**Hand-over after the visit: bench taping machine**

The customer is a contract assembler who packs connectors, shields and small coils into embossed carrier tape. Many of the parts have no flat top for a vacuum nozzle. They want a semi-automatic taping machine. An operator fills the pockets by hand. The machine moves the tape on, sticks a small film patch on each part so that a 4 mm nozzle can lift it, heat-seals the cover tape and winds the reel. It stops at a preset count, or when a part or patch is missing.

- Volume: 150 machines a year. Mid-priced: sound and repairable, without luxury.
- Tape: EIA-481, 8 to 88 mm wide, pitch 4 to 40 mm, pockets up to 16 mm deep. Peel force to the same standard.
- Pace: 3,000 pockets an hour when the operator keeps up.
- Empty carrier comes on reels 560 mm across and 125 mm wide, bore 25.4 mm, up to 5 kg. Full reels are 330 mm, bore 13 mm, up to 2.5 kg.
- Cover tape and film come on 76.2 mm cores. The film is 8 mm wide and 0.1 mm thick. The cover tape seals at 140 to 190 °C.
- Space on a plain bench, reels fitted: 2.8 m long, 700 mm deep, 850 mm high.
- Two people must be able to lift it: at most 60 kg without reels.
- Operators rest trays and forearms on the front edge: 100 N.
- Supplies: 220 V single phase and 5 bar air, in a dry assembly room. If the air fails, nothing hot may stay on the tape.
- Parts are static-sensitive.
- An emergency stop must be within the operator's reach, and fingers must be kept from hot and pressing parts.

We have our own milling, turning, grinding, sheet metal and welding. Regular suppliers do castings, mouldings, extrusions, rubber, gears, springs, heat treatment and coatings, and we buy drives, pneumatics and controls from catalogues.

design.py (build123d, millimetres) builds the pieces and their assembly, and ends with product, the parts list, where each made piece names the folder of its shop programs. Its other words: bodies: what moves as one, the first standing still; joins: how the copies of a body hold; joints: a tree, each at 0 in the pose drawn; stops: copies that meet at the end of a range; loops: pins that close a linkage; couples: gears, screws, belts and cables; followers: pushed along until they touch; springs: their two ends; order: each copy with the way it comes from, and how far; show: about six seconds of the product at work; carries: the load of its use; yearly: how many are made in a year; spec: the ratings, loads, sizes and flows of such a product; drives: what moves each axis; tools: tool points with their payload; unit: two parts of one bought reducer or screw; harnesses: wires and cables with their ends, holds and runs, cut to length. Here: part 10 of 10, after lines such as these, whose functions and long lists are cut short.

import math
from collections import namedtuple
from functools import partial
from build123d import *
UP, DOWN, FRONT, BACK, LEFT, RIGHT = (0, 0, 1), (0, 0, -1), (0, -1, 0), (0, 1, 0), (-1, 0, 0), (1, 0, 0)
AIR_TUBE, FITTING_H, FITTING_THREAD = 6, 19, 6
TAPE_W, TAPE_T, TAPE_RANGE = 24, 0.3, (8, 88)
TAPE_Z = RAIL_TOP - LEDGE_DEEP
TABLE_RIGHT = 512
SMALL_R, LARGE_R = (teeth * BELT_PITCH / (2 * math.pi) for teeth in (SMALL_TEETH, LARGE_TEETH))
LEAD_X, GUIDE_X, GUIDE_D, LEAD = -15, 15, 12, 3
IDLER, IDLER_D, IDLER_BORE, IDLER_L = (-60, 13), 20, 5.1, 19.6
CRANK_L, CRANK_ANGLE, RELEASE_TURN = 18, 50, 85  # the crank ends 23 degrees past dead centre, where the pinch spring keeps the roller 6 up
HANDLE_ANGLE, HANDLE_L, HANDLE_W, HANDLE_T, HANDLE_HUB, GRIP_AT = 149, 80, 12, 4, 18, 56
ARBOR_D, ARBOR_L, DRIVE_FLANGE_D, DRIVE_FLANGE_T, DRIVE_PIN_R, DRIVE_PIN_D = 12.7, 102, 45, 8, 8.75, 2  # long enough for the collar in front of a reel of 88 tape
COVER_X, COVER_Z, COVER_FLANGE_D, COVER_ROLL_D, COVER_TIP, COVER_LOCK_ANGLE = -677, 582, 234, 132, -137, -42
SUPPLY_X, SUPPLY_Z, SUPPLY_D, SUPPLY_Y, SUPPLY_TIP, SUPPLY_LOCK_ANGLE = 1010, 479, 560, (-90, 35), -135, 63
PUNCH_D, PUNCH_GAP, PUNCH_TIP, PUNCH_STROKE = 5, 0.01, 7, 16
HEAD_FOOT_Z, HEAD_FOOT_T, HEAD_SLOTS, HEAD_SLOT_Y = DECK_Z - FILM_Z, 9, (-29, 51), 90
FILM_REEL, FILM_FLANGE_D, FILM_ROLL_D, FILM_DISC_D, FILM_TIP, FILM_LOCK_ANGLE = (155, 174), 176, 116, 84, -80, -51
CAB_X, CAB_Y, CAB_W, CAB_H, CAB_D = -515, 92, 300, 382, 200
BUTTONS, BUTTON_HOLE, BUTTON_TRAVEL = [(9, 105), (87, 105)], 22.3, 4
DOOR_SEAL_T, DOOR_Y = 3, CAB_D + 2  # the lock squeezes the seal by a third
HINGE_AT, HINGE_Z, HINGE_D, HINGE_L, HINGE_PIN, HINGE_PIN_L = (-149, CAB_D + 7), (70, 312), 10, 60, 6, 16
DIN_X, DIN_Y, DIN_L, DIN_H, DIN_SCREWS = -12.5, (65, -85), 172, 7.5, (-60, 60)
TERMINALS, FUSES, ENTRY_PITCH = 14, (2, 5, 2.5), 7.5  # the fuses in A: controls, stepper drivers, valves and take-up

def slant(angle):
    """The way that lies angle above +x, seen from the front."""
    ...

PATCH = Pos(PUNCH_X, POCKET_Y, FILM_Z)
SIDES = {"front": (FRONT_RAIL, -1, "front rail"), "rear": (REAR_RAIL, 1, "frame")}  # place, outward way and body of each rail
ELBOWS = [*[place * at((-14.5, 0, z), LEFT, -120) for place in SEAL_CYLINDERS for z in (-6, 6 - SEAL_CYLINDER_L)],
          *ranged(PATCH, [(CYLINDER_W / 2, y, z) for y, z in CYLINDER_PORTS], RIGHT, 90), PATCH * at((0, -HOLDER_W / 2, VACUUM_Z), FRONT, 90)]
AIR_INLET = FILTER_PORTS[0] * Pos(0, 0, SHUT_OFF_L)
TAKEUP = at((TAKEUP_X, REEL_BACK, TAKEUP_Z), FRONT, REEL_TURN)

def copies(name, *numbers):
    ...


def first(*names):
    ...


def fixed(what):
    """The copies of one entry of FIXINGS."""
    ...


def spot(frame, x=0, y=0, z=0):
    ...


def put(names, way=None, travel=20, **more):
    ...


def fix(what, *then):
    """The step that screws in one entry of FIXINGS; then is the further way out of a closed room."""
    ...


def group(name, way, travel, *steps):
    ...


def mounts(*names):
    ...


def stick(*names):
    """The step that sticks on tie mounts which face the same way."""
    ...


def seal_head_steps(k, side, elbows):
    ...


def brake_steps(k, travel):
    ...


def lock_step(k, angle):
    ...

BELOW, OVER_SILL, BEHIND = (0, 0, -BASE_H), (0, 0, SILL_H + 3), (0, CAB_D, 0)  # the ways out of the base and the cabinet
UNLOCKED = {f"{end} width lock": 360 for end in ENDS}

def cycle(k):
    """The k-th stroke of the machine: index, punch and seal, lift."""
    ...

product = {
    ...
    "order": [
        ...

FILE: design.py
        put("Knob shaft-1", BACK, 100), fix("knob shaft"), put("Width knob-1", BACK), fix("width knob"),

        put(copies("Rail spacer", 1, 2, 3, 4, 5), UP),
        *group("rear rail", UP, 30, put("Rear rail-1"), put(copies("Rear bearer", 1, 2, 3), BACK), fix("rear bearers")),
        put(fixed("rear rail")[:-1], DOWN, 100), put(fixed("rear rail")[-1], path=[(0, 0, -26), (-25, 0, 0), BELOW]),
        *group("front rail", UP, 30, put("Front rail-1"), put(copies("Front bearer", 1, 2, 3, 4), FRONT), fix("front bearers"), put("Lead guard-1", FRONT), fix("lead guard")),
        fix("front rail"), *[fix(f"{side} rail earth washer") for side in SIDES], stick("rail earth"), *[fix(f"{side} rail earth") for side in SIDES],
        put(copies("Track dowel", 1, 2, 3), UP), put("Ledge strip-1", UP), put("Guide strip-1", UP), fix("guide strip"),
        *group("index drive", LEFT, 90,
               put("Rear index plate-1"), put("Crank stop-1", FRONT, 12), fix("spring post"), put(["Bearing outer ring-2", "Bearing inner ring-2"], FRONT, 25),
               put("Inner arm-1", FRONT), fix("inner arm"),
               *group("release crank", FRONT, 13, put("Release shaft-1"), put("Release crank-1", FRONT, 150), put("Bar sleeve-3", BACK, 30), put("Release link-1", BACK), fix("crank pin")),
               *group("pin wheel", FRONT, 60, put("Index shaft-1"), put("Pin wheel-1", BACK, 70), fix("pin wheel"), put(["Bearing outer ring-1", "Bearing inner ring-1"], FRONT, 60)),
               *group("pinch roller", FRONT, 110, put("Pinch roller core-1"), put("Pinch tyre-1", FRONT, 100), put("Roller bush-1", FRONT), put("Roller bush-2", BACK),
                      put("Pinch axle-1", FRONT, 100), put("Front pinch lever-1", FRONT), fix("pinch axle, front"), put("Pivot bar-1", BACK, 110),
                      put("Rear pinch lever-1", BACK, 25), fix("pinch axle, rear"), put("Bar sleeve-1", BACK)),
               fix("pivot bar, rear"), fix("lever pin"), put("Pinch spring-1", in_place="opened"),
               put("Front index plate-1", FRONT, 60),
               fix("pivot bar, front"), put("Bar sleeve-2", FRONT, 30),
               *group("release handle", FRONT, 15, put("Release handle-1"), put("Handle tip-1", slant(HANDLE_ANGLE), 10), put("Handle grip-1", slant(HANDLE_ANGLE + 90), 6)),
               put("Handle pin-1", slant(HANDLE_ANGLE + 90))),
        fix("index plates", (30, 0, 0), BELOW), put("Rail dowel-1", BACK, 30),
        put("Large pulley-1", BACK, 25), fix("large pulley"), put("Index belt-1", in_place="wound"), put("Belt housing-1", BACK, 30), fix("belt housing washers"), fix("belt housing"),
        *group("index motor", BACK, 30, put(first("Index motor", "Index motor shaft")), put("Small pulley-3", FRONT), fix("motor pulley")),
        fix("index motor"),
        *group("take-up", FRONT, 20,
               put("Gear case-1"), put(copies("Case dowel", 1, 2), BACK, 10), put(["Arbor bearing outer ring-2", "Arbor bearing inner ring-2"], FRONT, 25),
               put("Ring spacer-1", FRONT), put(["Arbor bearing outer ring-1", "Arbor bearing inner ring-1"], FRONT), put("Outer arm-1", FRONT), fix("gear case"),
               put("Reel arbor-1", FRONT, 90), put("Ring spacer-2", BACK, 60),
               *[put(copy, BACK, 60) for copy in ("Brake disc-4", "Brake felt-4", "Clutch sleeve-1")], *group("clutch gear", BACK, 60, put("Clutch gear-1"), put("Clutch bush-1", BACK, 10)),
               *[put(copy, BACK, 60) for copy in ("Brake felt-5", "Brake disc-5", "Clutch spring-1")],
               *[put(fixed(f"clutch {what}"), BACK) for what in ("washer", "nut", "lock nut")],
               *group("take-up motor", BACK, 35, put("Gear case lid-1"), put(first("Take-up motor", "Take-up motor shaft"), BACK, 25), fix("take-up motor"),
                      put("Pinion-1", FRONT), fix("pinion")),
               fix("gear case lid"), *group("drive flange", FRONT, ARBOR_L + 10, put("Drive flange-1"), put("Drive pin-1", FRONT, 10)), fix("drive flange")),
        fix("outer arm"), put(copies("Cable clip", 1, 2), BACK), fix("cable clips"), stick("take-up arm"),

        *seal_head_steps(2, "rear", copies("Throttle elbow", 2, 3)), *seal_head_steps(1, "front", first("Air elbow", "Throttle elbow")), put("Restrictor-1", RIGHT), fix("restrictor"),
        put(first("Front table", "Rear table") + copies("Edge strip", 1, 2), UP),
        *[fix(f"{side} {what}") for side in SIDES for what in ("table washers", "table", "edge strip")],
        put("Entry rod-1", UP), fix("entry rod"), put("Guide post-1", UP), fix("guide post"),
        put("Guide pin-1", FRONT, 22), fix("guide pin"), put(copies("Guide collar", 1, 2), FRONT, 100), fix("guide collars"),

        *group("patch station", BACK, 250,
               put("Head plate-1"), put(copies("Head dowel", 1, 2, 3, 4), FRONT), put(copies("Head post", 1, 2), BACK), fix("head posts"), put("Head foot-1", DOWN), fix("head foot"),
               *group("punch head", FRONT, 20, put(first("Punch cylinder", "Punch cylinder rods")), put("Stop block-1", UP, 40), fix("stop block"),
                      put("Stop yoke-1", UP), fix("stop yoke"), fix("depth stop"), put(fixed("depth stop nut"), UP, 36),
                      put("Punch holder-1", DOWN), put("Punch seal-1", DOWN), put("Punch retainer-1", DOWN), fix("punch holder"),
                      put(copies("Throttle elbow", 4, 5), RIGHT, 6), put("Air elbow-2", FRONT, 6), put(copies("Reed switch", 1, 2), FRONT, 6)),
               fix("punch cylinder"),
               *group("die", FRONT, 35, put("Punch guide block-1"), put(copies("Die dowel", 1, 2), DOWN, 10), put("Die plate-1", DOWN, 10), fix("die plate"),
                      put("Punch bush-1", UP, 45), put("Punch-1", UP, 40), put(copies("Punch spring", 1, 2), UP, 30)),
               fix("guide block"), put(copies("Film roller", 1, 2), FRONT, 35), fix("film rollers"),
               *group("winder", BACK, 60, put("Winder plate-1"), put(first("Winder motor", "Winder motor shaft"), BACK, 28), fix("winder motor"),
                      put("Waste spool-1", FRONT), put(fixed("waste spool"), UP), fix("film end"), put("Ejector-1", FRONT), fix("ejector"),
                      put("Check arm-1", FRONT), fix("check arm washer"), fix("check arm"), put("Fibre head-2", UP, 22),
                      put("Switch bracket-1", BACK), fix("switch bracket"), put(first("Vacuum switch", "Vacuum display"), FRONT), fix("vacuum switch"), put("Air elbow-7", RIGHT, 6)),
               fix("winder plate"), put("Film arm-1", BACK), fix("film arm"), put("Film spindle-1", FRONT), fix("film spindle")),
        fix("patch station washers"), fix("patch station"), stick("reeds, cylinder", "reeds, post"), stick("punch hoses"), stick("pocket fibre"),
        {"group": "anvil", "steps": [put("Anvil-1"), put("Anvil spring-1", DOWN, 25)]}, put("@anvil", path=[(0, 0, HEAD_FOOT_T), (80, 0, 0), (0, 0, 40)]), fix("anvil", (0, -30, 0)),
        put("Sensor pillar-1", UP), *group("pocket sensor", UP, 50, put("Sensor block-1"), put("Fibre head-1", UP, 35), put("Sensor arm-1", UP, 45), fix("sensor block")),
        fix("sensor arm washer"), fix("sensor arm"),

        *group("cabinet", UP, 30,
               put("Cabinet shell-1"), put(copies("Corner block", 1, 2), UP, 55),
               *group("cabinet floor", DOWN, 20, put("Cabinet floor-1"), fix("floor nuts"), fix("cabinet nuts"), put(copies("Earth stud", 4, 5, 6), UP)), put("Cabinet roof-1", UP),
               put(copies("Door sill", 1, 2) + copies("Hinge frame leaf", 1, 2), BACK), put(copies("Panel post", 1, 2, 3, 4), BACK, 200),
               put("Lead gland-1", FRONT, 12), put("Lead gland nut-1", BACK, CAB_D), put("Floor grommet-1", path=[OVER_SILL, BEHIND]),
               put("Cover bracket-1", LEFT), fix("cover bracket"), fix("cover bracket nut", (20, 0, 0), BEHIND), put("Cover spindle-1", FRONT), fix("cover spindle"),
               put("Rod boss-1", FRONT), fix("rod boss", (0, -40, 0)), put("Cover rod-1", FRONT, 35), fix("cover rod"),
               put(first("Fibre amplifier", "Amplifier cover", "Amplifier lever") + copies("Amplifier display", 1, 2) + copies("Amplifier key", 1, 2, 3), RIGHT),
               fix("amplifier"), fix("amplifier nuts", (-15, 0, 0), BEHIND),
               put(copies("Solid state relay", 1, 2), path=[OVER_SILL, (15, 0, 0), BEHIND]), fix("relays", (0, 0, 20), BEHIND),
               put(mounts("door earth, floor"), path=[OVER_SILL, BEHIND]), fix("earth washers", (0, 0, 10), BEHIND), fix("earth nuts", (0, 0, 10), BEHIND),
               put(copies("Cable gland", 1, 2), DOWN), put(copies("Cable gland nut", 1, 2), path=[(0, 0, 25), BEHIND]),
               put(["Cable gland-3", "Sensor gland-1"], RIGHT), put(["Cable gland nut-3", "Sensor gland nut-1"], path=[(-25, 0, 0), BEHIND]),
               stick("fibres", "amplifier, upper", "amplifier, lower", "vacuum switch, upper", "vacuum switch, lower"),
               put(first("Speed controller", "Speed display", "Speed knob") + copies("Speed key", 1, 2, 3) + copies("Speed lamp", 1, 2, 3, 4) + copies("Speed controller screw", 1, 2), LEFT, 40),
               fix("speed controller", (20, 0, 0), BEHIND), stick("take-up motor", "speed controller", "stop cord"),
               put(first("Touch panel", "Touch screen"), FRONT, 40), put("Touch panel clamp-1", path=[(0, 70, 0), (-15, 0, 0), BEHIND]),
               *[put([f"Temperature {name}-{k}" for name in ("controller", "display", "keys")], FRONT, 90) for k in (1, 2)], put(copies("Temperature clamp", 1, 2), BACK, CAB_D),
               put(first("Pedal socket", "Stop socket"), LEFT), put(first("Pedal socket nut", "Stop socket nut"), path=[(30, 0, 0), BEHIND]),
               put("Mains inlet-1", LEFT, 35), fix("mains inlet"), fix("mains inlet nuts", (30, 0, 0), BEHIND),
               put(["Button body-1", "Start button-1"], FRONT, 55), put(["Button body-2", "Stop button-1"], FRONT, 55), put(copies("Button nut", 1, 2), BACK, CAB_D),
               put("Emergency stop plate-1", LEFT), put(first("Emergency stop body", "Emergency stop head"), LEFT),
               *[put(f"Emergency stop {name}-1", path=[(25, 0, 0), BEHIND]) for name in ("nut", "contacts")]),
        fix("cabinet, front", BELOW), fix("cabinet, rear", (0, 0, 10), BEHIND), put(copies("Stepper driver", 1, 2), path=[(25, 0, 0), BEHIND]), fix("drivers"), fix("driver nuts", (20, 0, 0), BEHIND),
        *group("mounting plate", BACK, 150,
               put("Mounting plate-1"), fix("plate nuts"), put(first("Trunk grommet", "Plate grommet"), BACK, 6), put(copies("Top-hat rail", 1, 2), BACK), fix("top-hat rails"), put(copies("End stop", 1, 2), RIGHT, 30),
               *[put(device, LEFT, DIN_L) for device in [*first("Power supply", "PLC", "Temperature limiter"), *copies("Terminal", *range(1, TERMINALS + 1)),
                                                         *copies("Fuse terminal", 1, 2, 3), *first("Contactor", "Earth terminal"), *copies("Heater terminal", 1, 2), "Contactor-2"]],
               put(first("Circuit breaker", "Breaker toggle"), LEFT, DIN_L), put(copies("End stop", 3, 4), LEFT, 30),
               put(copies("Wiring duct", 1, 2, 3), BACK, 125), put("Upright duct-1", BACK, 125), fix("ducts")),
        fix("mounting plate"), put(first("Door switch", "Door switch plunger"), path=[OVER_SILL, BEHIND]), fix("door switch", (0, 0, 20), BEHIND),
        put(copies("Wiring duct lid", 1, 2, 3), BACK, 100), put("Upright duct lid-1", BACK, 100),  # the cabinet is wired before the lids go on
        {"group": "door", "steps": [put("Cabinet door-1"), put(copies("Door stiffener", 1, 2), FRONT), put("Door earth stud-1", FRONT), put(copies("Hinge door leaf", 1, 2), BACK),
                                    put("Door seal-1", FRONT), put("Door lock barrel-1", BACK), put("Door lock nut-1", FRONT), put("Door lock cam-1", FRONT),
                                    stick("door earth"), fix("door earth washer"), fix("door earth")]},
        put("@door", path=[(0, 0, HINGE_PIN_L + 1), (-5.5, 0, 0), (0, 30, 0)], aside={"Door switch plunger-1": (0, -DOOR_SEAL_T - 0.5, 0)}),
        put("Stop plug-1", LEFT), put(first("Emergency stop box", "Emergency stop box head"), BACK),

        *group("supply arm", RIGHT, 30, put("Supply plate-1"), put("Supply beam-1", RIGHT), put("Supply post-1", UP, 30), put("Supply brace-1", UP, 30), put("Supply boss-1", UP)),
        fix("supply arm"), fix("supply arm nuts", (-25, 0, 0), BELOW), put("Supply spindle-1", FRONT), fix("supply spindle"),
        *brake_steps(3, 210), put("Supply hub-1", FRONT, 190),
        *group("supply reel", FRONT, 175, put("Supply reel-1"), put("Carrier coil-1", in_place="wound")),
        put("Supply retainer-1", FRONT, 70), lock_step(3, SUPPLY_LOCK_ANGLE),
        put(copies("Shaft collar", 1, 2), FRONT, 210), fix("fixed collars"), put("Shaft collar-3", FRONT, 175), fix("front collar"),
        *brake_steps(1, 165), put("Cover hub-1", FRONT, 145), put("Cover flange-1", FRONT, 145),
        *[put(copy, FRONT, 145) for copy in ("Cover roll-1", "Cover flange-2", "Cover hub-2", "Lock collar-1")], lock_step(1, COVER_LOCK_ANGLE),
        *brake_steps(2, 110), put("Film hub-1", FRONT, 95), put("Film flange-1", FRONT, 95), put("Core ring-1", in_place="opened"),  # it is stretched over the hub
        *[put(copy, FRONT, 95) for copy in ("Film roll-1", "Film disc-1", "Lock collar-2")], lock_step(2, FILM_LOCK_ANGLE),
        put("Take-up reel-1", FRONT, ARBOR_L + 5), put("Reel collar-1", FRONT, ARBOR_L),
        put("Waste roll-1", FRONT, 40), *[put(tape, in_place="threaded") for tape in first("Carrier tape", "Interleaf", "Cover tape", "Patch film")],
    ],

    "show": [
        {"move": {"release": RELEASE_TURN, **UNLOCKED}, "seconds": 0.6},
        *[{"move": {"width knob": turn, "belt idler": -turn * 2 * SMALL_R / IDLER_D}, "seconds": 0.8} for turn in (360 * 48 / LEAD, 0)],
        {"move": dict.fromkeys(("release", *UNLOCKED), 0), "seconds": 0.6},
        {"move": {"start button": BUTTON_TRAVEL}, "seconds": 0.15}, {"move": {"start button": 0}, "seconds": 0.15},
        *cycle(1), *cycle(2), *cycle(3), {**cycle(20)[0], "seconds": 1.5, "steady": True},
    ],
    "carries": [{"on": ["Reel arbor-1"], "newtons": 25}, {"on": ["Supply spindle-1"], "newtons": 50}, {"on": ["Front table-1"], "newtons": 100}],  # full reels; trays and forearms
    "spec": {
        "grams": 46000,
        "volts": 220, "watts": 350, "bar": 5, "range_c": [20, 260], "rpm": 45,
        "loads": [{"on": "Die plate-1", "newtons": 235, "way": DOWN, "at": spot(PATCH)}, {"joint": "index", "newton_metres": 2}],
        "hot": {"Heater-1": 190, "Heater-2": 190},
        "flows": [
            {"of": "air", "bar": 0.85, "in": spot(ELBOWS[6], 16, 0, 12), "out": spot(PATCH, 0, 0, PUNCH_TIP + 2), "bore": 1.5},  # the vacuum that holds a patch
            *[{"of": "air", "bar": 5, "in": spot(AIR_INLET, 0, 0, FITTING_H - 3), "out": spot(ELBOWS[k], 0, 0, -2), "bore": 1.5} for k in (1, 3, 4)],  # to the seal and punch cylinders
        ],
        "mates": [["Reel arbor-1", "reel arbor", spot(TAKEUP), FRONT], ["Rear rail-1", "tape track 24", (TABLE_RIGHT + 30, -TAPE_W / 2, TAPE_Z), UP]],
    },
}
